**Hand-over after the customer visit: AC servo motor, 80 mm frame, 400 W**

The customer sells small CNC routers to home and trade workshops under its own brand, and has the motors made under contract. It needs 20,000 a year. Its present axis drives stall on hardwood. The axes are horizontal, so no holding brake is wanted.

**Rating**
- 1.27 N m at 3000 rpm, 3.8 N m peak.
- Their drive: 220 V three-phase from a 300 V link, 3 A continuous, 8 A peak. It reads a 5 V encoder with 2500 lines, index and U, V, W.
- Cogging below 0.04 N m, or slow cuts show marks.
- 335 N radial at the middle of the key, 167.5 N axial either way.
- 8,000 h without greasing.

**Fit**
- Pilot 70 h7, 3 mm high. Four M6 screws on a 90 mm circle, put in from the motor's side.
- Shaft 19 h6, standing 35 mm out of the mounting face. Keyway 6 wide, 3.5 deep, 25 long; M5 thread in the end. The coupling brings the key.
- The motor lies in a channel 84 mm wide. Fixed parts may stand 18 mm above the flange on the open side, and 140 mm behind the mounting face.
- The harness ends about 150 mm away, in sockets of 4.2 mm pitch: 2 x 2 for power, 3 x 5 for the encoder.
- At most 2.2 kg, as one axis carries another's motor.

**Surroundings**
- Wood dust and splashes: IP54, also at the shaft.
- Air up to 40 C. The bracket is a black aluminium plate that takes heat.
- Installers tug at cables: 50 N must not reach a joint.

**Price**
55 euros ex works.

**Maker**
A contract motor builder with lathes, mills, grinders, presses, winding, plastic and rubber moulding, sheet-metal work and an assembly hall. Its suppliers cover casting, forging, extrusion, sintering, gears, springs, heat treatment, plating, circuit boards, magnets and bearings.

## Design

**Torque in a short body**

1. **A wide rotor with surface magnets.** The rating is 1.27 N m x 314 rad/s = 400 W. A rotor 44 mm in diameter and 30 mm long needs a shear in the air gap of 1.27 / (2 x π x 0.022² x 0.030) = 14 kPa, and 42 kPa at peak. I accept that for neodymium magnets in a closed motor without a fan. The gap is 0.5 mm.

2. **One coil on each of twelve teeth, with eight poles.** A distributed winding runs more smoothly, but its ends cross. I would allow 20 mm for them at each end of the stack, against 8 mm here. The body would grow from 124 to 148 mm and break the 140 mm limit.

3. **Winding matched to the drive.** Each coil has 73 turns of 0.5 mm wire, and four in series make a phase. That is 292 turns of about 0.1 m in 0.196 mm², or 2.6 ohm. I estimate 0.65 N m/A, and hot currents of 2.3 A rated and 6.9 A peak. Copper loss is then 3 x 2.3² x 2.6 = 41 W cold, nearer 58 W hot.

4. **Two magnet rows against cogging.** Twelve teeth and eight poles cog 24 times a turn, every 15 degrees. The second row is turned by half of that, 7.5 degrees, so the main ripple cancels. The magnets also thin from 3 mm in the middle to 1 mm at the edges. Ribs on the core space them, and a 0.2 mm aramid band holds them. At 3000 rpm their 58 g pull with 114 N in all, or 114 / 2π / (30 x 0.2) = 3 MPa in the band.

**A 3 mm wall that must hold and cool the stator**

5. **An extruded housing between two die-cast ends.** The alternative is flange and housing in one casting. At 1.5 degrees of draft, a bore 70 mm long loses 1.8 mm a side, in a wall that is only 3 mm thick at the flats. An extrusion has no draft and a sound wall, and costs far less than milling from solid, which the price rules out. The four M4 x 80 body screws run inside its section, so nothing but the rating label stands out into the channel. The corners are relieved to 5.5 mm from the mounting screws' axes, for M6 heads.

6. **A shrink fit, with a set screw behind it.** The stack is 74.1 mm in a 74 mm bore, which gives heat a direct way out. Aluminium outgrows steel here by 0.0009 mm per kelvin. The loosest fit, 0.075 mm, is gone some 85 K above room temperature. An M3 dog-point screw in a notch of the stack therefore stops it turning in an overheated motor.

**Side load on the shaft, and heat in the seats**

7. **A 6004 in front, a 6002 behind.** The load acts 34.5 mm ahead of the front bearing's middle, and the bearings are 69 mm apart. The front one carries 335 x 103.5 / 69 = 503 N, the rear one 168 N. Bending at the 20 mm seat is 335 x 34.5 / 785 = 15 MPa.

8. **The front bearing is fixed by a screwed plate.** Its seat is 0.02 mm tight and loosens near 60 C. The bearing stands 0.2 mm proud, so the plate clamps the outer ring. The plate's M3 screws lie outside the rotor, and the rotor goes in with both bearings already fitted.

9. **The rear bearing slides.** Two nested wave washers push it with 2 x 61 N/mm x 0.9 mm = 110 N. An O-ring, squeezed by 13%, keeps its outer ring from creeping.

**Position signals in a dusty workshop**

10. **A sealed encoder with its own bearings.** A bare disc and reading head would be cheaper and shorter, but the gap would have to be set in clean air at our bench. The bought unit sits on a 9 mm taper, drawn on by an M4 bolt. A leaf tether stops its case turning, and slots give 10 degrees each way to set commutation.

**Leads instead of sockets**

11. **Two flying leads.** Round panel sockets with their plugs need more than 18 mm of height and cost more. A moulded outlet block, 14.5 mm high, takes the power lead; the encoder's cover takes the other. Each passes a grommet, then a screwed saddle that takes the tug. One saddle fits both leads and saves a mould.

12. **Short wiring inside.** The phases drop through a window to a ring board, which joins the coil ends in a star. Earth stays in the block, on its own M4 screw and a bare spot of the housing. Seven pairs run to a keyed plug in the encoder's back.

13. **Seals.** There is a lip seal at the shaft, O-rings at both body joints and under the cover, and a gasket under the block. Shoulder screws set that gasket's squeeze to 20%.

**How the pieces are made**

- Flange and rear shield: die-cast A380, with the fits turned. The castings need draft and machining stock.
- Housing: 6063-T6 extrusion, sawn, milled, bored and anodised, with its bore, ends, threads and earth spot left bare.
- Stator and rotor sheets: 0.5 mm M400-50A from progressive dies that interlock them. At 1.2 million of each a year, the dies pay.
- Shaft: 42CrMo4, turned, milled, hardened locally and ground.
- Retainer and balance rings: stamped from S355 and brass.
- Cover, outlet block and saddles: moulded in PA6-GF30; end insulators in PBT-GF30.
- Slot liners, wedges, separators, rating label and hot-surface warning: die-cut PET.
- Ring board: etched FR4.
- Gasket and grommets: moulded nitrile.
- Bought: bearings, seal, O-rings, magnets, encoder, plugs, springs and screws.

**Assembly and service**

1. Press rings and core onto the shaft, bond the magnets, wind the band and balance.
2. Fit the rear bearing, the retainer, the front bearing and its circlip in the open.
3. Warm the flange, lower the rotor in and screw down the retainer.
4. Line, wind, connect and varnish the stator. Shrink on the housing, then fit the set screw, the earth and the outlet.
5. Guide the stator over the rotor. Add the shield with its springs, the body screws, then the shaft seal.
6. Fit and set the encoder, plug it in and close the cover. Stick on both labels.

With the body open, the retainer's screws out and the flange warmed, the rotor leaves with both bearings on it.

**Check against the brief**

- Rated and peak torque, and drive current: estimates fit (2.3 of 3 A, 6.9 of 8 A); to be tested. At 3000 rpm the winding makes an estimated 3 x 40 = 120 V of the 220 V; its inductive drop is still to be worked out.
- Encoder signals: met by the bought unit, with 2500 lines, index and U, V, W at 5 V.
- Cogging: to be tested.
- Radial load: met, with 503 N on a bearing good for 5000 N static.
- Axial load: 167.5 N is carried both ways, by the flange's shoulder and the screwed plate. A push above the 110 N preload shifts the shaft through the front bearing's play. This stays open: the buyer must be asked whether the cut bears it, or the springs must exceed 167.5 N and the life be worked out anew.
- 8,000 h: fatigue life is met. With a pull and the springs' highest preload, 135 N, the front bearing sees 0.56 x 503 + 1.7 x 302.5 = 796 N, and (9950 / 796)³ million turns last about 10,850 h. Grease and seal life in the heat are to be tested.
- 40 C air: to be tested. I estimate 117 C in the winding and 93 C at the housing on a black plate, but 133 and 108 C on a bare one. PET is at its limit near 130 C and nitrile near 100 C, so these are the weak spots, and the black bracket matters. Before release, the encoder's own limit must come from its maker, and a hotter test calls for class F liners and FKM seals.
- Burns: warned of, not prevented. Metal at 93 C burns at a touch, and the channel's open side leaves it within reach of a hand, so the housing carries a hot-surface warning there. It is 11 x 30 mm and lies to one side, as the leads would hide it in the middle. The hazard remains, so a guard over the channel must be asked of the buyer.
- Mounting and shaft sizes: met, with a pilot of 69.98 mm (h7 allows 69.97), 3 mm high, four 6.5 mm holes on 90 mm, and a shaft of 18.99 mm (h6 allows 18.987), 35 mm long, with a 6 x 3.5 x 25 mm keyway and M5.
- Space: met, with 124 mm behind the face, 80.2 mm wide over the rating label and 14.5 mm above the flange. The flexible encoder lead crosses the outlet block some 21 mm up, and the cable tie on the leads is about as high.
- Harness: met, as both leads are over 200 mm long and carry the matching plugs.
- Mass: met. The pieces add up to about 1.96 kg, and half a metre of lead adds less than 0.1 kg, which is still under 2.2 kg.
- IP54 and the 50 N tug: to be tested.
- 55 euros: not costed; pieces and assembly must be priced before release. The extrusion, the castings, the flying leads and the shared saddle serve it.

design.py (build123d, millimetres) builds the pieces and their assembly, and ends with product, the parts list, where each made piece names the folder of its shop programs. Its other words: bodies: what moves as one, the first standing still; joins: how the copies of a body hold; joints: a tree, each at 0 in the pose drawn; flexible: thin and springy; cables: drawn only; order: each copy with the way it comes from, and how far; show: about six seconds of the product at work; stands: false if it is held, hung or bolted down; mounted: what a wall, door or bench holds; in_place: wound, tied or threaded where it sits; carries: the load of its use; yearly: how many are made in a year; spec: the ratings, loads, sizes and flows of such a product; drives: what moves each axis; tools: tool points with their payload; tolerances: datums, sizes and fits that matter, by piece. Part 1 of 2:

FILE: design.py
"""AC servo motor, 80 mm frame: 400 W, 220 V, 1.27 N m at 3000 rpm, 2500-line encoder, no brake.

Round pieces are built about Z, which runs rearward along the shaft; their Y is up.
A station (..._z) is a distance behind the mounting face.
"""

import math

from build123d import *


# Mounting face of the 80 mm servo frame: pilot 70 h7, four M6 clearance holes on PCD 90
frame, frame_r, edge_break = 80, 7, 0.9
pilot_d, pilot_bore, pilot_h = 69.98, 62, 3
mount_pcd, mount_d, mount_sink = 90, 6.5, 8.7
boss_d, boss_h, recess_h, rib_w, rib_slope = 45.5, 2, 0.8, 8.5, 30
ear_t = 8

# Body
flange_t, housing_l, shield_t, cover_h = 12, 70, 8, 34
relief_r, body_edge_r = 5.5, 2  # corner reliefs for the mounting screws' heads
tie_x, tie_y, tie_l, tie_seat, tie_hole = 21.5, 35.3, 80, 4, 4.5  # four M4 body screws
tie_thread_l, tie_drill_l = 9.1, 10.3
tie_notch_r = 3.9  # round their heads
small_thread_l, small_drill_l = 6.5, 8  # M3 holes of flange and rear shield
neck_pocket = (15.5, 36.7)  # cores the flange's thick corners
bore_d, spigot_d, spigot_bore, spigot_l = 74, 73.98, 67, 5  # close registers, which centre the rotor in the stator
land_d, land_l, undercut_h, undercut_l = 73, 3, 0.4, 2.5  # the stator's shoulder
cord, groove_w, groove_h, groove_at = 1.5, 2, 1.15, 1.2  # O-rings and their grooves
window_w, window_l, window_r, window_z = 9.6, 7.6, 2.8, 73  # way of the phase cores
label_w, label_l, label_r, label_t = 30, 50, 2, 0.2
warning_w, warning_l, warning_x, warning_y = 11, 30, 18, 30  # on the channel's open side, clear of the leads
shield_z = flange_t + housing_l
cover_z = shield_z + shield_t
stock, lead_in = 0.5, 0.5  # machining stock of the castings, and the usual chamfer
cast_out, cast_in, mould_draft = 1.5, 3, 1  # draft
pitches = {2: 0.4, 2.5: 0.45, 3: 0.5, 4: 0.7, 5: 0.8}

# Shaft end 19 h6 with a DIN 6885 keyway and an M5 hole with a 60 degree centre; the key comes with the coupling
shaft_d, shaft_l = 18.99, 35
key_w, key_depth, key_l, key_turn = 6, 3.5, 25, 27
end_thread, end_sink = 5, 6.5
end_thread_l, end_drill_l = 12.5, 16

# Bearings 6004-2RZ/C3 (fixed) and 6002-2RZ/C3 (sliding): bore, outside, width, inner ring's shoulder, ball
front_bearing, rear_bearing = (20, 42, 12, 27, 6.35), (15, 32, 9, 20.4, 4.76)
(front_id, front_od, front_w), (rear_id, rear_od, rear_w) = front_bearing[:3], rear_bearing[:3]
front_z, rear_z = 6, 76.5
seal_od, seal_w, seal_grip = 28, 5, 0.2  # shaft seal, with the press allowance of DIN 3760
seal_land_d = 19.9  # within the 20 h11 of DIN 3760, and under the bearing's seat, so that the bearing passes without touching it
seat_grip, bore_grip, seat_play = 0.01, 0.02, 0.02  # shaft seats k5, the fixed bore N7, the sliding bore H7
lip_d, race_relief_d, race_relief_z = 25, 36, 4  # behind the seal
front_hub_d, front_web_z = 50, 2.5
back_ribs, back_rib_w, back_rib_z = 8, 2, 10
rear_hub_d, rear_hub_l, rear_web, shield_hole = 39, 6, 3.5, 22
circlip_t, circlip_groove_d, circlip_groove_w = 1.2, 19, 1.3  # DIN 471 20
retainer_w, retainer_r, retainer_t, retainer_hole, retainer_screw_r, retainer_boss_r = 48, 5.5, 2.5, 3.4, 26, 3.2
retainer_nip = 0.2  # the fixed bearing stands proud of its hub, so that the retainer clamps it with about 3 kN
# Two nested wave washers of 61 N/mm each preload the bearings with 110 N, at 940 MPa; 85 to 135 N over the sizes' scatter
wave_id, wave_od, wave_t, wave_h, wave_free = 24.5, 31.5, 0.35, 1.2, 2.1
creep_groove_h = 1.3  # squeezes the sliding seat's greased O-ring by 13%: it drags 12 N, and 30 N from rest
seal_z = seal_w - boss_h
front_hub_z = front_z + front_w - retainer_nip
rear_floor = rear_z + rear_w + wave_h + wave_t - shield_z
creep_ring_z = rear_z + rear_w / 2 - shield_z

# Stator: 12 teeth
teeth, sheet_t, sheets, stack_z = 12, 0.5, 60, 31.5
stator_d, stator_bore = 74.1, 45  # shrink fit: the stack is ground to js6, the housing bored to JS7
tooth_w, slot_in, slot_out, slot_r, mouth_w, mouth_r = 6, 24, 32.5, 0.6, 2.2, 0.25
peg_d, peg_l, peg_circle_r = 2, 2, 34.5  # holes for the insulators' pegs
notch_w, notch_h = 2.4, 2.2  # clocks the stack on the winder and in the shrinking fixture, and takes the set screw
set_screw_d, set_screw_l, dog_d, dog_l, set_screw_z = 3, 4, 2, 1, 56  # ISO 4028, under the outlet's gasket
lock_d, lock_h, lock_circle_r = 1.5, 0.3, 34  # half-sheared interlocks that join the sheets in the die
# Creepage from wire to core: 3 over the liner's ends, 2.9 round the wedge and the liner's lips
liner_t, liner_proud, liner_gap, wedge_t, wedge_w = 0.25, 3, 1.6, 0.35, 5.6
cap_d, cap_t, crown_h, fence_h = 72, 1.5, 0.7, 8.7  # end insulator
fence_in, fence_out, fence_t, fence_gap, pad_wall = 22.8, 33.8, 1.15, 3.2, 1.3
coil_in, coil_peak, coil_out, wire_d, tail_in, tail_out = 24.6, 31.3, 32.1, 0.5, 24.5, 32.7
separator_t, separator_w, separator_l, separator_r = 1.5, 7.6, 45, 1
board_t, star_id, star_od, phase_pad_r = 1.6, 34, 70, 20
tail_hole, phase_hole = 0.8, 1.4
stack_l = sheets * sheet_t
stack_mid = stack_z + stack_l / 2
liner_l = stack_l + 2 * liner_proud
wedge_y = slot_in + liner_t
pad_in = coil_in + 0.4
star_z = stack_z + stack_l + fence_h
tooth_pitch = 360 / teeth
set_thread_l = set_screw_l - dog_l - (set_screw_d - dog_d) / 2
set_screw_top = math.sqrt(stator_d ** 2 - notch_w ** 2) / 2 + (set_screw_d - notch_w) / 2 + set_thread_l

# Rotor: 8 poles in two rows, offset by half a cogging period
poles, row_offset = 8, 7.5
core_d, core_bore, core_grip = 37.6, 22, 0.05
core_rib_w, core_rib_h, core_hole_d, core_hole_r = 1, 0.6, 3, 15
magnet_t, magnet_edge, glue_gap, band_t = 3, 1, 0.03, 0.2
magnet_l = 14.7  # +-0.1, on a half core of 15 +-0.15
ring_d, ring_t, ring_hole_d, ring_hole_r = 42, 2, 3, 16  # balance rings
collar_d, neck_d, waist_d = 25, 19, 14  # shaft steps
row_l, half_pole = stack_l / 2, 180 / poles
collar_z = stack_z - ring_t
core_end_z = stack_z + stack_l + ring_t + 4

# Encoder: a sealed 35 mm unit with its own bearings, on a 9 mm 1:10 taper. Heights count from the rear shield's face
nest_d, nest_bore, nest_h = 56, 50, 4.5  # ring that centres the cover
encoder_d, encoder_h, encoder_boss_d, encoder_boss_h = 35, 20, 20, 1
tether_t, tether_h, tether_ring, tether_foot = 0.3, 1.5, (25, 32), (17.5, 24.3, 14)
encoder_screw_r, tether_swing, tether_washer_t = 21, 10, 0.5  # the slots let the case turn to the commutation mark
taper_d, taper_l, taper_ratio, taper_run_out = 9, 9, 10, 1.5
hub_d, hub_l, hub_play, cap_plug_l = 13, 12.5, 0.2, 1.5
bolt_l, bolt_thread_l, bolt_drill_l, bolt_sink = 12, 10, 13, 5
socket_y, socket_h, board_plug_w, board_plug_l = -11, 3.2, 19.8, 6.3  # JST GH, 15 ways
hub_z = cover_z + 0.5
stub_z = hub_z + taper_l

# Encoder cover
cover_bore, cover_wall, cover_ear_t, cover_ear_r, cover_screw_r = 56.2, 2, 3, 3.8, 34
cover_flat, cover_step, cover_lead_h, cover_clamp_y = 26.5, 18, 26, 19.8
spring_washer_t = 0.5  # DIN 137, under the screws that clamp plastic

# Outlet block, earth point and leads
block_w, block_h, block_nose, block_r, block_ear_t = 27, 14.5, 15.4, 2, 4
block_l, block_z, block_screw = 31, 63.5, (10.6, 12)
block_wall, block_front, block_lead_h, block_clamp_y = 1.8, 3, 7.1, -4.5
shoulder_d, shoulder_head, shoulder_thread_l = 3.5, (5.5, 1.6), 3.5  # M2.5 shoulder screws to the sizes of DIN 923
gasket_t, gasket_fitted, gasket_collar_t, gasket_collar_l = 1.5, 1.2, 1, 3.5
earth_x, earth_y, lug_d, lug_l, lug_t, lug_axis, lock_washer_t = 7.3, 2.9, 8, 10.5, 0.8, 1.85, 0.5  # on the housing, under the block
grommet_wall, grommet_squeeze, grommet_lip, grommet_flange_t, grommet_l = 1.2, 0.3, 0.8, 1.5, 9
clamp_pitch, clamp_w, clamp_t, clamp_ear_t, clamp_groove = 13.4, 5.2, 2.6, 2.4, 2.5  # the saddle behind each grommet
clamp_grip, clamp_rib_t, clamp_boss_d, clamp_pilot, clamp_pilot_l = 0.5, 1.2, 4.6, 1.8, 6.3  # saddle and rib each bite 0.5 into the jacket
jacket_stub = 4  # the jacket's end lies so far past the middle of its clamp
power_d, signal_d = 7, 6
hood_l, hood_t, hood_neck, hood_w, hood_screw, hood_pocket = 26, 14, 18.5, 25, (3.4, 5.5), 2
hood_collar_d, hood_collar_l = 7.8, 2.5
strap_w, strap_t, tie_head = 3.6, 1.1, (6.2, 6.6, 6.2)
way_pitch, plug_l, plug_in_hood = 4.2, 24, 3  # lead plugs of the 4.2 mm family
block_face = block_l / 2 - 0.3
lead_gap = (power_d + signal_d) / 2


def polar(r, angle):
    return r * math.cos(math.radians(angle)), r * math.sin(math.radians(angle))


def quarters(x, y):
    return [(x, y), (-y, x), (-x, -y), (y, -x)]


def lean(height, angle):
    return height * math.tan(math.radians(angle))


def taper_r(z):
    return (taper_d - (z - hub_z) / taper_ratio) / 2


mount_spots = [polar(mount_pcd / 2, 45 + 90 * k) for k in range(4)]
tie_spots = quarters(tie_x, tie_y)
cored_spots = [spot for x, y in ((tie_x, tie_y), neck_pocket) for side in (-1, 1) for spot in quarters(side * x, y)]
cover_spots = [polar(cover_screw_r, 45 + 90 * k) for k in range(4)]
retainer_spots = [polar(retainer_screw_r, 45 + 90 * k) for k in range(4)]
encoder_spots = [(side * encoder_screw_r, 0) for side in (-1, 1)]
peg_spots = [polar(peg_circle_r, 30 + 120 * k) for k in range(3)]
stator_lock_spots = [polar(lock_circle_r, 60 * k) for k in range(6)]
rotor_lock_spots = quarters(*polar(ring_hole_r, half_pole))
block_spots = [(a * block_screw[0], b * block_screw[1]) for a in (-1, 1) for b in (-1, 1)]
clamp_spots = [(side * clamp_pitch / 2, 0) for side in (-1, 1)]
hood_spots = [(hood_screw[0], side * hood_screw[1]) for side in (-1, 1)]
phase_spots = [polar(phase_pad_r, 90 + tooth_pitch * k) for k in (-1, 0, 1)]
upward, downward = (Align.CENTER, Align.CENTER, Align.MIN), (Align.CENTER, Align.CENTER, Align.MAX)


# ---------------------------------------------------------------- sketches that several pieces share


def half_section(*points):
    """A profile of (radius, z) corners, to revolve about Z. A third number rounds that corner."""
    with BuildSketch(Plane.XZ) as sketch:
        with BuildLine():
            Polyline([p[:2] for p in points], close=True)
        make_face()
        for r, z, radius in (p for p in points if len(p) == 3):
            fillet(sketch.vertices().sort_by_distance((r, z, 0))[0], radius)
    return sketch.sketch


def band(d0, d1, z0, z1):
    """The section of a plain ring."""
    return half_section((d0 / 2, z0), (d1 / 2, z0), (d1 / 2, z1), (d0 / 2, z1))


def body_outline():
    """The frame's square with its corners relieved behind the mounting holes."""
    with BuildSketch() as sketch:
        Rectangle(frame, frame)
        pitch = 2 * (mount_spots[0][0] - relief_r) + frame
        with GridLocations(pitch, pitch, 2, 2):
            RectangleRounded(frame, frame, relief_r, mode=Mode.SUBTRACT)
        fillet([v for v in sketch.vertices() if max(abs(v.X), abs(v.Y)) > frame / 2 - 0.1], body_edge_r)
    return sketch.sketch


def tapped_hole(d, thread_l, drill_l, sink=0):
    """A blind tapped hole from z = 0 downward, with the point of a 140 degree drill; sink is the mouth of a 60 degree centre."""
    core = (d - pitches[d]) / 2
    mouth = [(sink / 2, 0), (d / 2, lean((d - sink) / 2, 60))] if sink else [(d / 2, 0)]
    with BuildPart() as hole:
        revolve(half_section((0, 0), *mouth, (d / 2, -thread_l), (core, -thread_l), (core, -drill_l), (0, -drill_l - lean(core, 20))), Axis.Z)
    return hole.part


# ---------------------------------------------------------------- body


def rib_pocket(inner, outer, top, floor):
    """The room between two ribs of the flange's back, drafted and rounded."""
    with BuildPart() as part:
        with BuildSketch(Plane.XY.offset(top)) as sector:
            with BuildLine():
                sides = [(r, math.degrees(math.asin(back_rib_w / 2 / r))) for r in (inner, outer)]
                arcs = [CenterArc((0, 0), r, start, 360 / back_ribs - 2 * start) for r, start in sides]
                for end in (0, 1):
                    Line(arcs[0] @ end, arcs[1] @ end)
            make_face()
            fillet(sector.vertices(), 2.2)
        extrude(amount=top - floor, dir=(0, 0, -1))
        draft(part.faces().filter_by(Plane.XY, reverse=True), Plane.XY.offset(top), -cast_in)
        fillet(part.faces().sort_by(Axis.Z)[0].edges(), 1.2)
    return part.part


def flange_casting():
    """The front flange as it leaves the die, which parts at the back of the ears."""
    with BuildPart() as part:
        # Ears, with a cast chamfer round the face
        with BuildSketch(Plane.XY.offset(ear_t)):
            RectangleRounded(frame, frame, frame_r)
        extrude(amount=edge_break - ear_t, taper=cast_out)
        extrude(part.faces().sort_by(Axis.Z)[0], amount=edge_break + stock, taper=45)
        # Neck, pilot and spigot
        extrude(Plane.XY.offset(ear_t) * body_outline(), amount=flange_t + stock - ear_t, taper=cast_out)
        end = flange_t + spigot_l + stock
        pilot, spigot = pilot_d / 2 + stock, spigot_d / 2 + stock
        revolve(half_section((0, -pilot_h - stock), (pilot, -pilot_h - stock), (pilot + 0.2, 0), (spigot + 0.2, flange_t), (spigot, end), (0, end)), Axis.Z)
        # Recess in the pilot, with its boss and four ribs
        revolve(half_section((0, -pilot_h - 1), (pilot_bore / 2 + 0.2, -pilot_h - 1), (pilot_bore / 2 - 0.4, -recess_h), (0, -recess_h)), Axis.Z, mode=Mode.SUBTRACT)
        with BuildSketch(Plane.XY.offset(-recess_h)) as star:
            Circle(boss_d / 2)
            for angle in (45, -45):
                Rectangle(pilot_bore + 3, rib_w, rotation=angle)
            fillet([v for v in star.vertices() if math.hypot(v.X, v.Y) < boss_d / 2 + 1], 0.4)
        extrude(amount=recess_h - boss_h, taper=rib_slope)
        # Hollow back and bearing hub; eight pockets leave ribs between them
        wall, hub = spigot_bore / 2 - lean(end - back_rib_z, cast_in), front_hub_d / 2 + lean(front_hub_z - back_rib_z, cast_out)
        revolve(half_section((0, back_rib_z), (wall, back_rib_z, 0.6), (spigot_bore / 2, end), (0, end)), Axis.Z, mode=Mode.SUBTRACT)
        revolve(half_section((0, 1), (hub + 2, 1), (hub + 2, back_rib_z), (hub, back_rib_z, 0.6), (front_hub_d / 2, front_hub_z + stock), (0, front_hub_z + stock)), Axis.Z)
        pocket = rib_pocket(hub + 0.1, wall - 0.1, back_rib_z + 0.7, front_web_z)
        with PolarLocations(0, back_ribs):
            add(pocket, mode=Mode.SUBTRACT)
        # Bosses for the retainer's screws stand on four of the ribs
        tall = front_hub_z + stock - front_web_z + 1
        with Locations([(x, y, front_web_z - 1) for x, y in retainer_spots]):
            Cone(retainer_boss_r + lean(tall, cast_out), retainer_boss_r, tall, align=upward)
        # Cored bores
        seal, lip, relief, seat = (d / 2 - stock for d in (seal_od, lip_d, race_relief_d, front_od))
        revolve(half_section((0, -boss_h), (seal + 0.1, -boss_h), (seal - 0.2, seal_z - stock, 1), (lip - 0.1, seal_z - stock), (lip, race_relief_z + stock), (relief - 0.1, race_relief_z + stock, 1),
                             (relief, front_z + stock), (seat - 0.4, front_z + stock, 1), (seat + 0.2, front_hub_z + stock), (0, front_hub_z + stock)), Axis.Z, mode=Mode.SUBTRACT)
        # Cored mounting holes with cast countersinks, leads for the body screws, and pockets in the neck
        pin = mount_d / 2 - 0.3
        with Locations([(x, y, -stock) for x, y in mount_spots]):
            Cone(mount_sink / 2 + stock, 1, mount_sink / 2 + stock - 1, align=upward, mode=Mode.SUBTRACT)
            Cone(pin, pin - 0.4, ear_t + stock, align=upward, mode=Mode.SUBTRACT)
        with Locations([(x, y, flange_t + stock) for x, y in cored_spots]):
            Cone(1.25, 1.5, 8.5, align=downward, mode=Mode.SUBTRACT)
    return part.part


def spigot_cut(d, length, z, way):
    """What the lathe takes off round a spigot that stands on the face at z: face, O-ring groove and lead-in."""
    r = d / 2
    steps = [(frame, 0), (r, 0), (r, groove_at), (r - groove_h, groove_at), (r - groove_h, groove_at + groove_w), (r, groove_at + groove_w),
             (r, length - lead_in), (r - lead_in, length), (r - 5, length), (r - 5, length + 1), (frame, length + 1)]
    return half_section(*[(x, z + way * h) for x, h in steps])


def make_front_flange():
    with BuildPart() as part:
        add(flange_casting())
        # Mounting face and pilot
        pilot = pilot_d / 2
        revolve(half_section((frame, 0), (pilot, 0), (pilot, lead_in - pilot_h), (pilot - lead_in, -pilot_h), (0, -pilot_h), (0, -pilot_h - 1), (frame, -pilot_h - 1)), Axis.Z, mode=Mode.SUBTRACT)
        revolve(spigot_cut(spigot_d, spigot_l, flange_t, 1), Axis.Z, mode=Mode.SUBTRACT)
        # Seal bore and bearing seat
        seal, seat = seal_od / 2, (front_od - bore_grip) / 2
        revolve(half_section((0, -boss_h), (seal + 0.3, -boss_h), (seal, 0.3 - boss_h), (seal, seal_z), (lip_d / 2, seal_z), (lip_d / 2, race_relief_z), (race_relief_d / 2, race_relief_z),
                             (race_relief_d / 2, front_z), (seat, front_z), (seat, front_hub_z - lead_in), (seat + lead_in, front_hub_z), (front_hub_d, front_hub_z),
                             (front_hub_d, front_hub_z + 1), (0, front_hub_z + 1)), Axis.Z, mode=Mode.SUBTRACT)
        with Locations(mount_spots):
            Cylinder(mount_d / 2, ear_t, align=upward, mode=Mode.SUBTRACT)
        hole, small = tapped_hole(4, tie_thread_l, tie_drill_l), tapped_hole(3, small_thread_l, small_drill_l)
        with Locations([(x, y, flange_t) for x, y in tie_spots]):
            add(hole, mode=Mode.SUBTRACT)
        with Locations([(x, y, front_hub_z) for x, y in retainer_spots]):
            add(small, mode=Mode.SUBTRACT)
    return part.part


def make_bearing_retainer():
    """Clamps the fixed bearing's outer ring against its shoulder, so that it can't creep when the flange is warm. Its screws lie outside the rotor."""
    with BuildPart() as part:
        with BuildSketch():
            RectangleRounded(retainer_w, retainer_w, retainer_r)
        extrude(amount=retainer_t)
        Hole(race_relief_d / 2)
        with Locations(retainer_spots):
            Hole(retainer_hole / 2)
    return part.part


def housing_section(bore):
    with BuildSketch() as sketch:
        add(body_outline())
        Circle(bore / 2, mode=Mode.SUBTRACT)
        # Eight channels keep the extrusion symmetric; the body screws run through four
        with Locations(tie_spots + quarters(-tie_x, tie_y)):
            Circle(tie_hole / 2, mode=Mode.SUBTRACT)
    return sketch.sketch


def bore_steps():
    """(radius, z) of the housing's bore, from its rear end: the stator's seat, an undercut, its shoulder and the front register."""
    bore, land, shoulder = bore_d / 2, land_d / 2, stack_z - flange_t
    return [(bore + lead_in, housing_l), (bore, housing_l - lead_in), (bore, shoulder + undercut_l), (bore + undercut_h, shoulder + 1), (bore + undercut_h, shoulder),
            (land, shoulder), (land, shoulder - land_l), (bore, shoulder - land_l - 2), (bore, lead_in), (bore + lead_in, 0)]


def make_housing():
    with BuildPart() as part:
        extrude(housing_section(land_d - 2 * stock), amount=housing_l)
        revolve(half_section((0, housing_l), *bore_steps(), (0, 0)), Axis.Z, mode=Mode.SUBTRACT)
        # Window, M4 earth hole, M2.5 holes and the set screw's hole under the outlet block
        with BuildSketch(Plane.XZ.offset(-frame / 2)):
            with Locations((0, window_z - flange_t)):
                RectangleRounded(window_w, window_l, window_r)
            with Locations((-earth_x, block_z - flange_t + earth_y)):
                Circle(4 / 2)
            with Locations([(x, block_z - flange_t + y) for x, y in block_spots]):
                Circle(2.5 / 2)
            with Locations((0, set_screw_z - flange_t)):
                Circle(set_screw_d / 2)
        extrude(amount=frame / 4, mode=Mode.SUBTRACT)
    return part.part


def shield_casting():
    """The rear shield as it leaves the die, which parts at its joint face. z = 0 is that face, once turned."""
    top, end = shield_t + stock, -spigot_l - stock
    with BuildPart() as part:
        extrude(Plane.XY.offset(-stock) * body_outline(), amount=top + stock, taper=cast_out)
        # Notches for the heads of the body screws
        with BuildSketch(Plane.XY.offset(tie_seat)):
            with PolarLocations(0, 4):
                with Locations((tie_x - tie_notch_r, tie_y - tie_notch_r)):
                    RectangleRounded(14, 14, tie_notch_r, align=Align.MIN)
        extrude(amount=top - tie_seat + 1, taper=-cast_in, mode=Mode.SUBTRACT)
        # Spigot, and the ring for the cover
        spigot = spigot_d / 2 + stock
        revolve(half_section((0, end), (spigot, end), (spigot + 0.2, 0), (0, 0)), Axis.Z)
        inner, outer = nest_bore / 2 - stock, nest_d / 2 + stock
        revolve(half_section((inner - 0.25, top), (outer + 0.15, top), (outer, top + nest_h), (inner, top + nest_h)), Axis.Z)
        # Hollow inside, with the bearing hub
        web, wall, hub = shield_t - rear_web, spigot_bore / 2, rear_hub_d / 2
        revolve(half_section((0, end), (wall, end), (wall - lean(web - end, cast_in), web, 1.5), (0, web)), Axis.Z, mode=Mode.SUBTRACT)
        root = hub + lean(web + rear_hub_l, cast_out)
        revolve(half_section((0, -rear_hub_l - stock), (hub, -rear_hub_l - stock), (root, web, 1.5), (root + 2, web), (root + 2, web + 1), (0, web + 1)), Axis.Z)
        # Bosses for the tapped holes, and ribs
        radius, tip = 3, -2.5
        with Locations([(x, y, tip) for x, y in encoder_spots + cover_spots]):
            Cone(radius, radius + 0.3, web + 1 - tip, align=upward)
        with BuildSketch(Plane.XY.offset(web + 1)):
            with PolarLocations((hub + wall) / 2 - 1, 4, 45):
                Rectangle(wall - hub, 2.8)
        extrude(amount=-web - 1, taper=cast_in)
        # Cored bores
        seat, hole = rear_od / 2 - stock, shield_hole / 2 - stock
        revolve(half_section((0, -rear_hub_l - stock), (seat + 0.2, -rear_hub_l - stock), (seat - 0.3, rear_floor - stock, 1), (hole - 0.1, rear_floor - stock), (hole + 0.15, top), (0, top)),
                Axis.Z, mode=Mode.SUBTRACT)
        with Locations([(x, y, -stock) for x, y in tie_spots]):
            Cone(1.7, 1.95, tie_seat + stock, align=upward, mode=Mode.SUBTRACT)
    return part.part


def make_rear_shield():
    with BuildPart() as part:
        add(shield_casting())
        revolve(spigot_cut(spigot_d, spigot_l, 0, -1), Axis.Z, mode=Mode.SUBTRACT)
        revolve(spigot_cut(nest_d, nest_h, shield_t, 1), Axis.Z, mode=Mode.SUBTRACT)
        # Bearing seat, shaft hole and the floor for the encoder's tether
        seat, nest, rim = (rear_od + seat_play) / 2, nest_bore / 2, shield_t + nest_h
        revolve(half_section((0, -rear_hub_l - 1), (rear_hub_d, -rear_hub_l - 1), (rear_hub_d, -rear_hub_l), (seat + lead_in, -rear_hub_l), (seat, lead_in - rear_hub_l), (seat, rear_floor),
                             (shield_hole / 2, rear_floor), (shield_hole / 2, shield_t), (nest, shield_t), (nest, rim - lead_in), (nest + 2 * lead_in, rim + lead_in), (0, rim + lead_in)),
                Axis.Z, mode=Mode.SUBTRACT)
        # An O-ring in the sliding seat keeps the outer ring from creeping round in the aluminium
        revolve(band(0, rear_od + 2 * creep_groove_h, creep_ring_z - groove_w / 2, creep_ring_z + groove_w / 2), Axis.Z, mode=Mode.SUBTRACT)
        with Locations(tie_spots):
            Cylinder(tie_hole / 2, tie_seat, align=upward, mode=Mode.SUBTRACT)
        small = tapped_hole(3, small_thread_l, small_drill_l)
        with Locations([(x, y, shield_t) for x, y in cover_spots + encoder_spots]):
            add(small, mode=Mode.SUBTRACT)
    return part.part


def make_rating_label():
    with BuildPart() as part:
        with BuildSketch():
            RectangleRounded(label_l, label_w, label_r)
        extrude(amount=label_t)
    return part.part


def make_warning_label():
    """Printed with the hot-surface sign, black on yellow."""
    with BuildPart() as part:
        with BuildSketch():
            RectangleRounded(warning_w, warning_l, label_r)
        extrude(amount=label_t)
    return part.part


# ---------------------------------------------------------------- stator


def slot_half_width(y):
    half = math.radians(tooth_pitch / 2)
    return (y * math.sin(half) - tooth_w / 2) / math.cos(half)


def slot_outline():
    """One slot, about +Y, between parallel-sided teeth."""
    near, far = slot_half_width(slot_in), slot_half_width(slot_out)
    with BuildSketch() as sketch:
        Polygon((near, slot_in), (far, slot_out), (-far, slot_out), (-near, slot_in), align=None)
        fillet(sketch.vertices(), slot_r)
    return sketch.sketch


def toothed_ring(outside, bore):
    slot = slot_outline()
    with BuildSketch() as sketch:
        Circle(outside / 2)
        Circle(bore / 2, mode=Mode.SUBTRACT)
        with PolarLocations(0, teeth, tooth_pitch / 2):
            add(slot, mode=Mode.SUBTRACT)
            with Locations((0, slot_in)):
                Rectangle(mouth_w, 6, mode=Mode.SUBTRACT)
    return sketch.sketch


def interlocked(sheet, spots):
    """A sheet with a peg above and a pit below at each spot."""
    with BuildPart() as part:
        add(sheet)
        with Locations([(x, y, sheet_t) for x, y in spots]):
            Cylinder(lock_d / 2, lock_h, align=upward)
        with Locations(spots):
            Cylinder(lock_d / 2, lock_h, align=upward, mode=Mode.SUBTRACT)
    return part.part


def make_stator_lamination():
    with BuildPart() as part:
        extrude(toothed_ring(stator_d, stator_bore), amount=sheet_t)
        with Locations(peg_spots):
            Hole(peg_d / 2)
        with BuildSketch():
            with Locations((0, bore_d / 2)):
                RectangleRounded(notch_w, 2 * notch_h, mouth_r)
        extrude(amount=sheet_t, mode=Mode.SUBTRACT)
    return interlocked(part.part, stator_lock_spots)


def liner_section():
    with BuildSketch() as sketch:
        add(slot_outline())
        offset(amount=-liner_t, mode=Mode.SUBTRACT)
        with Locations((0, slot_in)):
            Rectangle(liner_gap, 2, mode=Mode.SUBTRACT)
    return sketch.sketch


def make_slot_liner():
    """A film channel that lines one slot. It stands proud of both ends of the stack, and its lips reach past the steel."""
    with BuildPart() as part:
        extrude(liner_section(), amount=liner_l / 2, both=True)
    return part.part


def make_slot_wedge():
    """Slides in between the liner's lips and the coils, and shuts the slot's mouth."""
    with BuildPart() as part:
        with BuildSketch():
            RectangleRounded(wedge_w, liner_l, separator_r)
        extrude(amount=wedge_t)
    return part.part


def insulator_hollows():
    """In the face that lies on the stack: a pocket under each pad, and pits for the last sheet's interlocks."""
    with BuildPart() as part:
        with BuildSketch():
            with PolarLocations((pad_in + coil_out) / 2, teeth):
                RectangleRounded(coil_out - pad_in - 2 * pad_wall, tooth_w - 2 * pad_wall, 0.8)
        extrude(amount=liner_proud + crown_h / 2 - pad_wall, taper=mould_draft)
        with Locations(stator_lock_spots):
            Cone(lock_d / 2 + 0.3, lock_d / 2 + 0.2, lock_h + 0.1, align=upward)
    return part.part


def make_end_insulator():
    """Covers one end of the stack: a crowned pad on each tooth lifts the wire over the liners' ends, and two fences keep it there."""
    with BuildPart() as part:
        extrude(toothed_ring(cap_d, 2 * fence_in), amount=cap_t)
        thin = lean(fence_h - cap_t, mould_draft)
        for r in (fence_in, fence_out):
            revolve(half_section((r, cap_t), (r + fence_t, cap_t), (r + fence_t - thin, fence_h), (r + thin, fence_h)), Axis.Z)
        # The winding needle passes the inner fence at each slot's mouth
        with BuildSketch(Plane.XY.offset(cap_t)):
            with PolarLocations(fence_in, teeth, tooth_pitch / 2):
                Rectangle(4 * fence_t, fence_gap)
        extrude(amount=fence_h, taper=-mould_draft, mode=Mode.SUBTRACT)
        foot, top = tooth_w / 2, tooth_w / 2 - lean(liner_proud - cap_t, mould_draft)
        with BuildSketch(*[Plane.YZ.rotated((0, 0, k * tooth_pitch)).offset(pad_in) for k in range(teeth)]):
            with BuildLine():
                ThreePointArc((-top, liner_proud), (0, liner_proud + crown_h), (top, liner_proud))
                Polyline((top, liner_proud), (foot, cap_t), (-foot, cap_t), (-top, liner_proud))
            make_face()
        extrude(amount=coil_out - pad_in)
        add(insulator_hollows(), mode=Mode.SUBTRACT)
        with Locations(peg_spots):
            Cone(peg_d / 2 - 0.15, peg_d / 2 - 0.08, peg_l, align=downward)
    return part.part


def make_coil():
    """73 turns of 0.5 mm wire round the tooth on +X. Both ends rise through the star board."""
    half = math.radians(tooth_pitch / 2)
    wide, long = tooth_w + 2 * liner_t, liner_l + 2 * crown_h
    tip = star_z + board_t + 0.5 - stack_mid
    with BuildPart() as part:
        for x in (coil_in, coil_peak, coil_out):
            # It builds up to the separator, or to the slot's floor
            build = min((x * math.sin(half) - separator_t / 2) / math.cos(half), (slot_out - liner_t - x * math.cos(half)) / math.sin(half)) - wide / 2
            with BuildSketch(Plane.YZ.offset(x)):
                RectangleRounded(wide + 2 * build, long + 2 * build, crown_h + build)
        loft(ruled=True)
        with BuildSketch(Plane.YZ):
            RectangleRounded(wide, long, crown_h)
        extrude(amount=slot_out, mode=Mode.SUBTRACT)
        with Locations((tail_in, 0, long / 2 + 1)):
            Cylinder(wire_d / 2, tip - long / 2 - 1, align=upward)
        with BuildLine() as way:
            FilletPolyline((coil_out - 1, 0, long / 2 + 2), (tail_out, 0, long / 2 + 2), (tail_out, 0, tip), radius=1)
        with BuildSketch(Plane(way.line @ 0, z_dir=way.line % 0)):
            Circle(wire_d / 2)
        sweep()
    return part.part


def make_phase_separator():
    with BuildPart() as part:
        with BuildSketch():
            RectangleRounded(separator_w, separator_l, separator_r)
        extrude(amount=separator_t)
    return part.part


def make_star_board():
    with BuildPart() as part:
        revolve(band(star_id, star_od, 0, board_t), Axis.Z)
        for radius in (tail_in, tail_out):
            with PolarLocations(radius, teeth):
                Hole(tail_hole / 2)
        with Locations(phase_spots):
            Hole(phase_hole / 2)
    return part.part


# ---------------------------------------------------------------- rotor


def shaft_front_steps():
    """(radius, z) from the output end to the collar."""
    end, land, seat, collar = shaft_d / 2, seal_land_d / 2, (front_id + seat_grip) / 2, collar_d / 2
    return [(end - lead_in, -shaft_l), (end, lead_in - shaft_l), (end, -pilot_h - 1), (land, -pilot_h), (land, seal_z - 0.2), (seat, seal_z + 0.2),
            (seat, front_z + front_w), (collar, front_z + front_w), (collar, collar_z)]


def shaft_rear_steps():
    """(radius, z) from the encoder's taper to the collar."""
    waist, seat, neck, core = waist_d / 2, (rear_id + seat_grip) / 2, neck_d / 2, (core_bore + core_grip) / 2
    nose, shoulder = stub_z - lead_in, hub_z - taper_run_out
    return [(taper_r(nose) - lead_in, stub_z), (taper_r(nose), nose), (taper_r(shoulder), shoulder), (waist, shoulder), (waist, rear_z + rear_w + 1), (seat, rear_z + rear_w),
            (seat, rear_z), (neck, rear_z), (neck, core_end_z), (core - 0.4, core_end_z), (core, core_end_z - 1), (core, collar_z)]


def make_shaft():
    with BuildPart() as part:
        revolve(half_section((0, -shaft_l), *shaft_front_steps(), *reversed(shaft_rear_steps()), (0, stub_z)), Axis.Z)
        revolve(band(circlip_groove_d, collar_d, front_z - circlip_groove_w, front_z), Axis.Z, mode=Mode.SUBTRACT)
        # Keyway, open at the tip
        with BuildSketch(Plane.XZ.offset(key_depth - shaft_d / 2)):
            with Locations((0, -shaft_l)):
                SlotOverall(2 * key_l, key_w, rotation=90)
        extrude(amount=-key_depth, mode=Mode.SUBTRACT)
        front, rear = tapped_hole(end_thread, end_thread_l, end_drill_l, end_sink), tapped_hole(4, bolt_thread_l, bolt_drill_l, bolt_sink)
        with Locations(Location((0, 0, -shaft_l), (180, 0, 0))):
            add(front, mode=Mode.SUBTRACT)
        with Locations((0, 0, stub_z)):
            add(rear, mode=Mode.SUBTRACT)
    return part.part


def make_rotor_lamination():
    """Ribs on its rim space the magnets; the holes take the pins that clock each half core in the press."""
    with BuildPart() as part:
        with BuildSketch():
            Circle(core_d / 2)
            with PolarLocations(core_d / 2, poles, half_pole):
                RectangleRounded(2 * core_rib_h, core_rib_w, mouth_r)
            Circle(core_bore / 2, mode=Mode.SUBTRACT)
            with PolarLocations(core_hole_r, poles):
                Circle(core_hole_d / 2, mode=Mode.SUBTRACT)
        extrude(amount=sheet_t)
    return interlocked(part.part, rotor_lock_spots)


def make_magnet():
    """A loaf-shaped segment about +X."""
    inner, half = core_d / 2 + glue_gap, half_pole - 1.7
    edge = core_d / 2 + magnet_edge
    with BuildPart() as part:
        with BuildSketch():
            with BuildLine():
                ThreePointArc(polar(inner, -half), (inner, 0), polar(inner, half))
                ThreePointArc(polar(edge, -half), (core_d / 2 + magnet_t, 0), polar(edge, half))
                for side in (-half, half):
                    Line(polar(inner, side), polar(edge, side))
            make_face()
        extrude(amount=magnet_l)
    return part.part


def make_balance_ring():
    """Pressed home on the core, whatever its length. Its holes take the end sheet's interlocks, and balancing putty."""
    with BuildPart() as part:
        revolve(band(core_bore, ring_d, 0, ring_t), Axis.Z)
        with PolarLocations(ring_hole_r, teeth):
            Hole(ring_hole_d / 2)
    return part.part


# ---------------------------------------------------------------- lead clamps and encoder cover


def clamp_face(lead):
    """The height of the saddle's ears above the lead's axis."""
    return clamp_groove + clamp_grip - lead / 2


def clamp_blank():
    ear, hump, depth = clamp_pitch / 2 + clamp_w, (clamp_pitch - clamp_boss_d) / 2, clamp_groove + clamp_t
    with BuildPart() as part:
        with BuildSketch():
            SlotCenterToCenter(clamp_pitch, clamp_w)
        extrude(amount=-depth, taper=mould_draft)
        with BuildSketch(Plane.XZ) as side:
            half = [(ear, 0), (ear, -clamp_ear_t), (hump, -clamp_ear_t), (hump - 1.4, -depth)]
            Polygon(*[(-x, z) for x, z in half], *reversed(half), align=None)
            fillet(side.vertices().group_by(Axis.Y)[0], 1.5)
        extrude(amount=clamp_w, both=True, mode=Mode.INTERSECT)
    return part.part


def make_lead_clamp():
    """A saddle for a lead along Y. It holds pull, push and twist; its ears seat on the bosses, which sets the squeeze."""
    with BuildPart() as part:
        add(clamp_blank())
        with BuildSketch(Plane.XZ):
            with Locations((0, power_d / 2 - clamp_groove)):
                Circle(power_d / 2)
        extrude(amount=clamp_w, both=True, mode=Mode.SUBTRACT)
        with Locations(clamp_spots):
            Cone(1.2, 1.25, clamp_ear_t, align=downward, mode=Mode.SUBTRACT)
    return part.part


def with_clamp_seat(shell, lead, y, z, roof):
    """Adds two bosses under the shell's roof, and between them a rib that bites into the jacket. The lead's axis passes (0, y, z)."""
    face, edge, root = z + clamp_face(lead), z + lead / 2 - clamp_grip, roof + 0.5
    spots = [(x, y, face) for x, _ in clamp_spots]
    with BuildPart() as part:
        add(shell)
        with Locations(spots):
            Cone(clamp_boss_d / 2, clamp_boss_d / 2 + lean(root - face, mould_draft), root - face, align=upward)
        with BuildSketch(Plane.XY.offset(edge)):
            with Locations((0, y)):
                Rectangle(clamp_pitch, clamp_rib_t)
        extrude(amount=root - edge, taper=-mould_draft)
        with Locations(spots):
            Cone(clamp_pilot / 2, clamp_pilot / 2 - 0.06, clamp_pilot_l, align=upward, mode=Mode.SUBTRACT)
    return part.part


def cover_form(inset):
    """The cover's outside (inset 0) or its room (inset by the wall): a cup with a flat for the grommet."""
    radius, height = cover_bore / 2 + cover_wall - inset, cover_h - inset
    flat, step = cover_flat - inset, cover_step - inset
    with BuildPart() as part:
        Cone(radius, radius - lean(height, mould_draft), height, align=upward)
        with BuildSketch(Plane.YZ) as notch:
            Polygon((flat + lean(cover_lead_h - step, mould_draft), step), (frame, step), (frame, cover_h + 1), (flat - lean(cover_h + 1 - cover_lead_h, mould_draft), cover_h + 1), align=None)
            fillet(notch.vertices().sort_by_distance((flat, step, 0))[0], 0.8 + inset)
        extrude(amount=frame / 2, both=True, mode=Mode.SUBTRACT)
        fillet(part.faces().sort_by(Axis.Z)[-1].edges(), 3 - inset)
    return part.part


def cover_outside():
    with BuildPart() as part:
        add(cover_form(0))
        with BuildSketch():
            with PolarLocations(cover_screw_r - 3, 4, 45):
                SlotCenterToCenter(6, 2 * cover_ear_r)
        extrude(amount=cover_ear_t, taper=mould_draft)
    return part.part


def make_encoder_cover():
    with BuildPart() as part:
        add(cover_outside())
        add(cover_form(cover_wall), mode=Mode.SUBTRACT)
        Cone(cover_bore / 2 + lead_in, cover_bore / 2 - lead_in, 3 * lead_in, align=upward, mode=Mode.SUBTRACT)
        with Locations(cover_spots):
            Cone(1.75, 1.7, cover_ear_t, align=upward, mode=Mode.SUBTRACT)
        with BuildSketch(Plane.XZ):
            with Locations((0, cover_lead_h)):
                Circle(signal_d / 2 + grommet_wall)
        extrude(amount=-frame / 2, mode=Mode.SUBTRACT)
    return with_clamp_seat(part.part, signal_d, cover_clamp_y, cover_lead_h, cover_h - cover_wall)


# ---------------------------------------------------------------- power outlet


def block_outline(inset=0):
    """An oblong with its corners notched for the screws."""
    notch = block_screw[0] - block_nose / 2
    with BuildSketch() as sketch:
        Rectangle(block_w - 2 * inset, 2 * (block_screw[1] - notch - inset))
        Rectangle(block_nose - 2 * inset, block_l - 2 * inset)
        fillet(sketch.vertices().sort_by_distance((0, 0, 0))[4:], max(block_r - inset, 0.8))
        fillet(sketch.vertices().sort_by_distance((0, 0, 0))[:4], notch + inset)
    return sketch.sketch


def block_form(inset, height):
    with BuildPart() as part:
        extrude(block_outline(inset), amount=height)
        draft(part.faces().filter_by(Plane.XY, reverse=True), Plane.XY, mould_draft)
    return part.part


def block_outside():
    """z is up and the lead leaves toward -y. A slide forms that face, so it has no draft."""
    with BuildPart() as part:
        with BuildSketch():
            RectangleRounded(block_w + 0.4, block_l + 0.4, 3)
        extrude(amount=block_ear_t, taper=mould_draft)
        add(block_form(0, block_h))
        fillet(part.faces().sort_by(Axis.Z)[-1].edges(), 0.8)
        split(bisect_by=Plane.XZ.offset(block_face), keep=Keep.BOTTOM)
    return part.part


def block_room():
    """It stops short of the front, which leaves a long seat for the grommet."""
    with BuildPart() as part:
        add(block_form(block_wall, block_h - block_wall))
        split(bisect_by=Plane((0, block_front - block_face, 0), z_dir=(0, 1, -lean(1, mould_draft))))
    return part.part


def make_outlet_block():
    with BuildPart() as part:
        add(block_outside())
        split(bisect_by=Plane.XY.offset(gasket_fitted))
        add(block_room(), mode=Mode.SUBTRACT)
        seat = power_d / 2 + grommet_wall
        with Locations(Location((0, -block_face, block_lead_h), (-90, 0, 0))):
            Cone(seat + 0.03, seat - 0.03, block_front + 1, align=upward, mode=Mode.SUBTRACT)
        hole = shoulder_d / 2 + 0.1
        with Locations(block_spots):
            Cone(hole + lean(block_ear_t, mould_draft), hole, block_ear_t, align=upward, mode=Mode.SUBTRACT)
    return with_clamp_seat(part.part, power_d, block_clamp_y, block_lead_h, block_h - block_wall)


def make_outlet_gasket():
    """It hugs the screws' shoulders and leaves the earth lug bare metal; its collar keeps the cores off the window's edge."""
    with BuildPart() as part:
        with BuildSketch():
            RectangleRounded(block_w, 2 * block_face, block_w / 2 - block_screw[0])
            with Locations(block_spots):
                Circle((shoulder_d - grommet_squeeze) / 2, mode=Mode.SUBTRACT)
            with Locations((earth_x, earth_y)):
                Circle(lug_d / 2 + 0.3, mode=Mode.SUBTRACT)
                SlotOverall(lug_l + 4, 2 * lug_axis + 0.3, align=(Align.MAX, Align.CENTER), mode=Mode.SUBTRACT)
        extrude(amount=gasket_t)
        for inset, mode in ((0, Mode.ADD), (gasket_collar_t, Mode.SUBTRACT)):
            with BuildSketch(Plane.XY.offset(gasket_t)):
                with Locations((0, window_z - block_z)):
                    RectangleRounded(window_w - 2 * inset, window_l - 2 * inset, window_r - inset)
            extrude(amount=-gasket_t - gasket_collar_l, mode=mode)
    return part.part


def grommet(lead, wall):
    """As moulded; its hole squeezes it by 20% onto the lead. z = 0 is the wall's outside, and the tail eases the lead's bend."""
    bore, hole = (lead - grommet_squeeze) / 2, lead / 2 + grommet_wall
    body, lip, foot = hole + grommet_squeeze / 2, hole + grommet_lip, -wall - grommet_flange_t
    with BuildPart() as part:
        revolve(half_section((bore, foot, 0.5), (lip, foot, 0.5), (lip, -wall), (body, -wall), (body, 0), (lip, 0), (lip, 1, 0.5), (hole, 3, 2),
                             (bore + 0.9, grommet_l, 0.5), (bore, grommet_l)), Axis.Z)
    return part.part


def make_power_grommet():
    return grommet(power_d, block_front)


def make_encoder_grommet():
    return grommet(signal_d, cover_wall)


# ---------------------------------------------------------------- bought parts


def make_ring(bore, outside, width):
    with BuildPart() as part:
        revolve(band(bore, outside, 0, width), Axis.Z)
    return part.part


def make_inner_ring(bore, outside, width, shoulder, ball):
    with BuildPart() as part:
        revolve(band(bore, shoulder, 0, width), Axis.Z)
        chamfer(part.edges().filter_by(GeomType.CIRCLE).sort_by(SortBy.RADIUS)[:2], 0.3)
        with Locations((0, 0, width / 2)):
            Torus((bore + outside) / 4, ball / 2 + 0.02, mode=Mode.SUBTRACT)
    return part.part


def make_outer_ring(bore, outside, width, shoulder, ball):
    """With both seals."""
    with BuildPart() as part:
        revolve(band(shoulder + 0.1, outside, 0.4, width - 0.4), Axis.Z)
        revolve(band(0, outside, 1, width - 1), Axis.Z, mode=Mode.SUBTRACT)
        revolve(band(bore + outside - shoulder, outside, 0, width), Axis.Z)
        chamfer(part.edges().filter_by(GeomType.CIRCLE).sort_by(SortBy.RADIUS)[-2:], 0.3)
        with Locations((0, 0, width / 2)), PolarLocations((bore + outside) / 4, 9):
            Sphere(ball / 2, rotation=(0, 90, 0))
    return part.part


def make_shaft_seal():
    """Its closed face looks outward; the lip is drawn a tenth into the shaft."""
    shaft, rim = seal_land_d / 2, (seal_od + seal_grip) / 2
    with BuildPart() as part:
        revolve(half_section((rim, 0, 0.5), (rim - 1.3, 0, 0.4), (rim - 1.3, 0.9), (rim - 1.9, 0.9), (rim - 2.1, 0.4), (shaft + 0.6, 0.4), (shaft + 0.3, 0.1), (shaft + 0.05, 0.1),
                             (shaft + 0.05, 0.5), (shaft + 0.6, 1.5), (shaft - 0.1, 3.4), (shaft + 0.6, seal_w - 0.4), (shaft + 1.7, seal_w - 0.4), (shaft + 1.7, 2), (rim - 1.2, 2),
                             (rim - 1.2, seal_w), (rim - 0.3, seal_w), (rim, seal_w - 0.5)), Axis.Z)
    return part.part


def make_circlip():
    """DIN 471, with eyes for the pliers."""
    root = circlip_groove_d / 2
    with BuildPart() as part:
        with BuildSketch():
            with Locations((0, -0.6)):
                Circle(root + 2)
            with Locations([polar(root + 2.1, a) for a in (77, 103)]):
                Circle(1.9)
                Circle(1, mode=Mode.SUBTRACT)
            Circle(root, mode=Mode.SUBTRACT)
            with Locations((0, root + 2)):
                Rectangle(1.5, 8, mode=Mode.SUBTRACT)
        extrude(amount=circlip_t)
    return part.part


def make_wave_washer():
    """Three waves, as fitted."""
    rise = (wave_h - wave_t) / 2
    rims = [Edge.make_spline([Vector(*polar(d / 2, a), rise * (1 - math.cos(math.radians(3 * a)))) for a in range(0, 360, 10)], periodic=True) for d in (wave_id, wave_od)]
    with BuildPart() as part:
        add(Solid.extrude(Face.make_surface_from_curves(*rims), (0, 0, wave_t)))
    return part.part


def make_o_ring(bore):
    with BuildPart() as part:
        Torus((bore + cord) / 2, cord / 2)
    return part.part


def shank(d, length):
    tip = 0.12 * d
    return (d / 2, 0), (d / 2, tip - length), (d / 2 - tip, -length), (0, -length)


def make_cap_screw(d, length):
    """ISO 4762."""
    head, key = 1.5 * d + 1, 0.75 * d
    with BuildPart() as part:
        revolve(half_section((0, d), (head / 2 - d / 10, d), (head / 2, 0.9 * d), (head / 2, 0), *shank(d, length)), Axis.Z)
        with BuildSketch(Plane.XY.offset(d)):
            RegularPolygon(key / 2, 6, major_radius=False)
        extrude(amount=-0.55 * d, mode=Mode.SUBTRACT)
    return part.part


def make_button_screw(d, length):
    """ISO 7380."""
    head, high, key = 1.88 * d, 0.56 * d, 0.6 * d
    with BuildPart() as part:
        revolve(half_section((0, high), (0.4 * d, high), (0.75 * d, 0.7 * high, d / 2), (head / 2, 0.2), (head / 2, 0), *shank(d, length)), Axis.Z)
        with BuildSketch(Plane.XY.offset(high)):
            RegularPolygon(key / 2, 6, major_radius=False)
        extrude(amount=-0.7 * high, mode=Mode.SUBTRACT)
    return part.part


def make_outlet_screw():
    """Its shoulder seats on the housing. That sets the gasket's squeeze to 20%, and the plastic ear bears only the gasket's push."""
    (head, high), shoulder = shoulder_head, shoulder_d / 2
    thread = [(r, z - block_ear_t) for r, z in shank(2.5, shoulder_thread_l)]
    with BuildPart() as part:
        revolve(half_section((0, high), (head / 2, high, 0.6), (head / 2, 0), (shoulder, 0), (shoulder, -block_ear_t), *thread), Axis.Z)
        with BuildSketch(Plane.XY.offset(high)):
            RegularPolygon(1, 6, major_radius=False)
        extrude(amount=-high, mode=Mode.SUBTRACT)
    return part.part


def make_set_screw():
    """ISO 4028. Its dog stands in the stack's notch and its cone seats on both edges, so that the stator can't turn in an overheated housing."""
    rim, dog = set_screw_d / 2, dog_d / 2
    with BuildPart() as part:
        revolve(half_section((0, 0), (rim - 0.3, 0), (rim, -0.3), (rim, -set_thread_l), (dog, dog_l - set_screw_l), (dog, -set_screw_l), (0, -set_screw_l)), Axis.Z)
        with BuildSketch():
            RegularPolygon(0.75, 6, major_radius=False)
        extrude(amount=-1.2, mode=Mode.SUBTRACT)
    return part.part


def make_pan_screw(d, length, pointed=False):
    """ISO 7045, or a pointed screw for plastics."""
    head, high = {2: (4, 1.6), 2.2: (4.2, 1.83), 3: (5.6, 2.4), 4: (8, 3.1)}[d]
    stem = [(d / 2, 0), (d / 2, 0.8 * d - length), (0.1 * d, -length), (0, -length)] if pointed else shank(d, length)
    with BuildPart() as part:
        revolve(half_section((0, high), (head / 2, high, 0.55 * high), (head / 2, 0), *stem), Axis.Z)
        with BuildSketch(Plane.XY.offset(high)):
            Rectangle(d, d / 4)
            Rectangle(d / 4, d)
        extrude(amount=-0.6 * high, mode=Mode.SUBTRACT)
    return part.part

def make_nut(d, flats, height):
    with BuildPart() as part:
        with BuildSketch():
            RegularPolygon(flats / 2, 6, major_radius=False)
            Circle(d / 2, mode=Mode.SUBTRACT)
        extrude(amount=height)
    return part.part


def make_earth_lug():
    """A crimped ring terminal; its barrel points to -y."""
    with BuildPart() as part:
        with BuildSketch():
            Circle(lug_d / 2)
            Rectangle(3, 7, align=(Align.CENTER, Align.MAX))
            Circle(4.3 / 2, mode=Mode.SUBTRACT)
        extrude(amount=lug_t)
        with BuildSketch(Plane.XZ.offset(6)):
            with Locations((0, lug_axis)):
                Circle(lug_axis - 0.05)
                Circle(1, mode=Mode.SUBTRACT)
        extrude(amount=lug_l - 6)
    return part.part


def board_plug_outline(play):
    """A rib on one side keys it."""
    with BuildSketch() as sketch:
        Rectangle(board_plug_w + play, 2.8 + play)
        with Locations((0, -1.4)):
            Rectangle(6 + play, 0.8 + play)
    return sketch.sketch


def make_board_plug():
    with BuildPart() as part:
        extrude(board_plug_outline(0), amount=board_plug_l)
    return part.part


def make_encoder_case():
    """Bearings, disc, optics and line drivers are inside, aligned by the encoder's maker. The socket is in its back."""
    bore, boss, rim, floor = (hub_d + hub_play) / 2, encoder_boss_d / 2, encoder_d / 2, tether_h + encoder_boss_h
    with BuildPart() as part:
        revolve(half_section((bore, tether_h), (boss, tether_h), (boss, floor), (rim, floor, 0.5), (rim, encoder_h, 0.8), (bore, encoder_h)), Axis.Z)
        extrude(Pos(0, socket_y, encoder_h) * board_plug_outline(0.06), amount=-socket_h, mode=Mode.SUBTRACT)
    return part.part


def make_encoder_shaft():
    """The taper centres it without play, and carries its 0.01 N m of drag and inertia; the bolt draws it on."""
    rim, floor = hub_d / 2, taper_l + 1
    with BuildPart() as part:
        revolve(half_section((taper_r(hub_z) + lead_in, 0), (rim, 0), (rim, hub_l), (tie_hole / 2, hub_l), (tie_hole / 2, floor), (taper_r(hub_z + floor), floor),
                             (taper_r(hub_z + lead_in), lead_in)), Axis.Z)
    return part.part


def make_encoder_tether():
    """A leaf ring, fast to the case on Y and screwed down on X: stiff in torsion, it lets the case follow the shaft's run-out and growth."""
    (ring_id, ring_od), (heel, toe, foot_w) = tether_ring, tether_foot
    with BuildPart() as part:
        with BuildSketch():
            Circle(toe)
            Rectangle(2 * toe + 2, foot_w, mode=Mode.INTERSECT)
            Circle(ring_od / 2)
            Circle(ring_id / 2, mode=Mode.SUBTRACT)
            Circle(encoder_boss_d / 2)
            Rectangle(4, ring_id + 2)
            Circle(hub_d / 2 + 0.5, mode=Mode.SUBTRACT)
            for angle in (0, 180):
                SlotArc(Edge.make_circle(encoder_screw_r, start_angle=angle - tether_swing, end_angle=angle + tether_swing), 3.2, mode=Mode.SUBTRACT)
        extrude(amount=tether_h)
        with BuildSketch(Plane.XZ):
            half = [(ring_od / 2 + 0.2, tether_h), (heel, tether_t), (toe + 1, tether_t)]
            upper = [*[(-x, z) for x, z in reversed(half)], *half]
            Polygon(*[(x, z - tether_t) for x, z in upper], *reversed(upper), align=None)
        extrude(amount=toe, both=True, mode=Mode.INTERSECT)
    return part.part


def make_encoder_cap():
    """Shuts the case over the bolt, so that no wire can touch what turns."""
    plug = (hub_d + hub_play) / 2 + 0.04
    with BuildPart() as part:
        revolve(half_section((0, 0), (plug - 1, 0), (plug - 1, -cap_plug_l), (plug - 0.3, -cap_plug_l), (plug, 0.3 - cap_plug_l), (plug, 0), (plug + 1, 0), (plug + 1, 0.8, 0.5), (0, 0.8)), Axis.Z)
    return part.part


def make_lead_plug(across, high):
    """Along x from its wire side: a block with a latch, and a silo round each contact, one of them keyed."""
    wide, tall = across * way_pitch + 0.6, high * way_pitch + 1.2
    with BuildPart() as part:
        with BuildSketch(Plane.YZ):
            RectangleRounded(wide, tall, 0.5)
        extrude(amount=plug_l - 9)
        with BuildSketch(Plane.YZ.offset(plug_l - 9)):
            with GridLocations(way_pitch, way_pitch, across, high):
                RectangleRounded(3.5, 3.5, 0.9)
                Circle(1.1, mode=Mode.SUBTRACT)
            with Locations(((across - 1) * way_pitch / 2 + 1.3, (high - 1) * way_pitch / 2 + 1.3)):
                Rectangle(0.9, 0.9)
        extrude(amount=9)
        with BuildSketch(Plane.XY):
            with Locations((0, -wide / 2)):
                Polygon((5, -1.4), (5, -2.4), (20, -2.4), (21, -1.8), (19, -0.6), (19, -1.4), (12, -1.4), (12, 0.2), (10, 0.2), (10, -1.4), align=None)
        extrude(amount=2, both=True)
    return part.part


def make_hood_half(nuts):
    """Half of the encoder plug's strain relief, along x from the lead's clamp, on the -y side of its seam."""
    with BuildPart() as part:
        with BuildSketch(Plane.XZ) as side:
            Polygon((0, -hood_neck / 2), (7, -hood_neck / 2), (13, -hood_w / 2), (hood_l, -hood_w / 2), (hood_l, hood_w / 2), (13, hood_w / 2), (7, hood_neck / 2), (0, hood_neck / 2), align=None)
            fillet(side.vertices().group_by(Axis.X)[0], 1)
        extrude(amount=hood_t / 2)
        chamfer(part.faces().sort_by(Axis.Y)[0].edges(), 0.3)
        with BuildSketch(Plane.YZ):
            Circle(hood_collar_d / 2)
            split(bisect_by=Plane.YZ, keep=Keep.BOTTOM)
        extrude(amount=-hood_collar_l)
        with Locations((hood_l - plug_in_hood, 0, 0)):
            Box(plug_l, 3 * way_pitch + 0.6, 5 * way_pitch + 1.2, align=(Align.MIN, Align.CENTER, Align.CENTER), mode=Mode.SUBTRACT)
            Box(2 * (hood_l - plug_in_hood - 10), hood_t - 3, hood_neck, mode=Mode.SUBTRACT)
        with BuildSketch(Plane.YZ):
            Circle(signal_d / 2)
        extrude(amount=hood_l, both=True, mode=Mode.SUBTRACT)
        with BuildSketch(Plane.XZ):
            with Locations(hood_spots):
                Circle(1.1)
        extrude(amount=hood_t, mode=Mode.SUBTRACT)
        with BuildSketch(Plane.XZ.offset(hood_t / 2)):
            with Locations(hood_spots):
                if nuts:
                    RegularPolygon(2.1, 6, major_radius=False, rotation=30)
                else:
                    Circle(2.2)
        extrude(amount=-hood_pocket, mode=Mode.SUBTRACT)
    return part.part


def bundle_outline(grow):
    """Round both leads: the power lead lies at the origin, and the encoder lead above it."""
    big, small = power_d / 2 + grow, signal_d / 2 + grow
    slant = math.degrees(math.asin((big - small) / lead_gap))
    (x0, y0), (x1, y1) = polar(big, slant), polar(small, slant)
    with BuildSketch() as sketch:
        with BuildLine():
            ThreePointArc((-x0, y0), (0, -big), (x0, y0))
            Line((x0, y0), (x1, lead_gap + y1))
            ThreePointArc((x1, lead_gap + y1), (0, lead_gap + small), (-x1, lead_gap + y1))
            Line((-x1, lead_gap + y1), (-x0, y0))
        make_face()
    return sketch.sketch


def make_cable_tie():
    with BuildPart() as part:
        head = Location((1.9, lead_gap + 6.8, 0), (0, 0, 58))
        with Locations(head):
            Box(*tie_head)
        fillet(part.edges(), 0.5)
        # The eye in the head, with the trimmed strap lying deep in it
        with Locations(head * Pos(tie_head[0] / 2, 0)):
            Box(3, 3.6, strap_w + 0.4, mode=Mode.SUBTRACT)
        extrude(bundle_outline(strap_t), amount=strap_w / 2, both=True)
        extrude(bundle_outline(0), amount=4, both=True, mode=Mode.SUBTRACT)
    return part.part


# ---------------------------------------------------------------- places

motor = Plane((0, 0, frame / 2), x_dir=(-1, 0, 0), z_dir=(0, 1, 0)).location
rotor = motor * Rot(0, 0, -key_turn)
block = Pos(0, block_z, frame)
power_exit = block * Location((0, -block_face, block_lead_h), (90, 0, 0))
signal_exit = motor * Location((0, cover_flat, cover_z + cover_lead_h), (mould_draft - 90, 0, 0))
power_clamp = block * Pos(0, block_clamp_y, block_lead_h + clamp_face(power_d))
signal_clamp = motor * Pos(0, cover_clamp_y, cover_z + cover_lead_h + clamp_face(signal_d))
earth_point = block * Location((earth_x, earth_y, 0), (0, 0, -90))
hood = Pos(-70.8, 63, 24) * Rot(0, 0, 63) * Rot(0, 17, 0) * Rot(-6, 0, 0)
signal_plug = hood * Pos(hood_l - plug_in_hood, 0, 0)
power_plug = Pos(-78, 122, way_pitch + 0.6) * Rot(0, 0, 80)
cable_tie = Pos(-1.2, 32.5, 87) * Rot(0, 0, -17) * Rot(99, 0, -33)


def on_motor(z, x=0, y=0, turn=0):
    return motor * Location((x, y, z), (0, 0, turn))


def on_slot(tooth_angle, y=0):
    return on_motor(stack_mid, turn=tooth_angle + tooth_pitch / 2 - 90) * Pos(0, y)


def on_rotor(z, turn=0):
    return rotor * Location((0, 0, z), (0, 0, turn))


if __name__ == "__main__":
    stator_lamination, rotor_lamination = make_stator_lamination(), make_rotor_lamination()
    slot_liner, slot_wedge, phase_separator = make_slot_liner(), make_slot_wedge(), make_phase_separator()
    end_insulator, coil, lead_clamp = make_end_insulator(), make_coil(), make_lead_clamp()
    magnet, balance_ring, body_o_ring, wave_washer = make_magnet(), make_balance_ring(), make_o_ring(71.5), make_wave_washer()
    body_screw, outlet_screw, retainer_screw = make_cap_screw(4, tie_l), make_outlet_screw(), make_button_screw(3, 8)
    cover_screw, encoder_screw, clamp_screw = make_pan_screw(3, 8), make_pan_screw(3, 6), make_pan_screw(2.2, 8, pointed=True)
    hood_screw_part, hood_nut = make_pan_screw(2, 12), make_nut(2, 4, 1.6)
    spring_washer, tether_washer = make_ring(3.2, 7, spring_washer_t), make_ring(3.2, 6, tether_washer_t)
    tooth_angles = [k * tooth_pitch for k in range(teeth)]
    o_ring_at = groove_at + groove_w / 2

    assembly = Compound(children=[
        on_motor(0) * make_front_flange(),  # Front flange-1
        on_motor(flange_t) * make_housing(),  # Housing-1
        on_motor(shield_z) * make_rear_shield(),  # Rear shield-1
        *[on_motor(shield_z + tie_seat, x, y) * body_screw for x, y in tie_spots],  # Body screw
        *[on_motor(z) * body_o_ring for z in (flange_t + o_ring_at, shield_z - o_ring_at)],  # Body O-ring
        Plane.YZ.offset(frame / 2).location * Pos(flange_t + housing_l / 2, frame / 2) * make_rating_label(),  # Rating label-1
        Pos(warning_x, warning_y, frame) * make_warning_label(),  # Warning label-1
        *[on_motor(stack_z + k * sheet_t) * stator_lamination for k in range(sheets)],  # Stator lamination
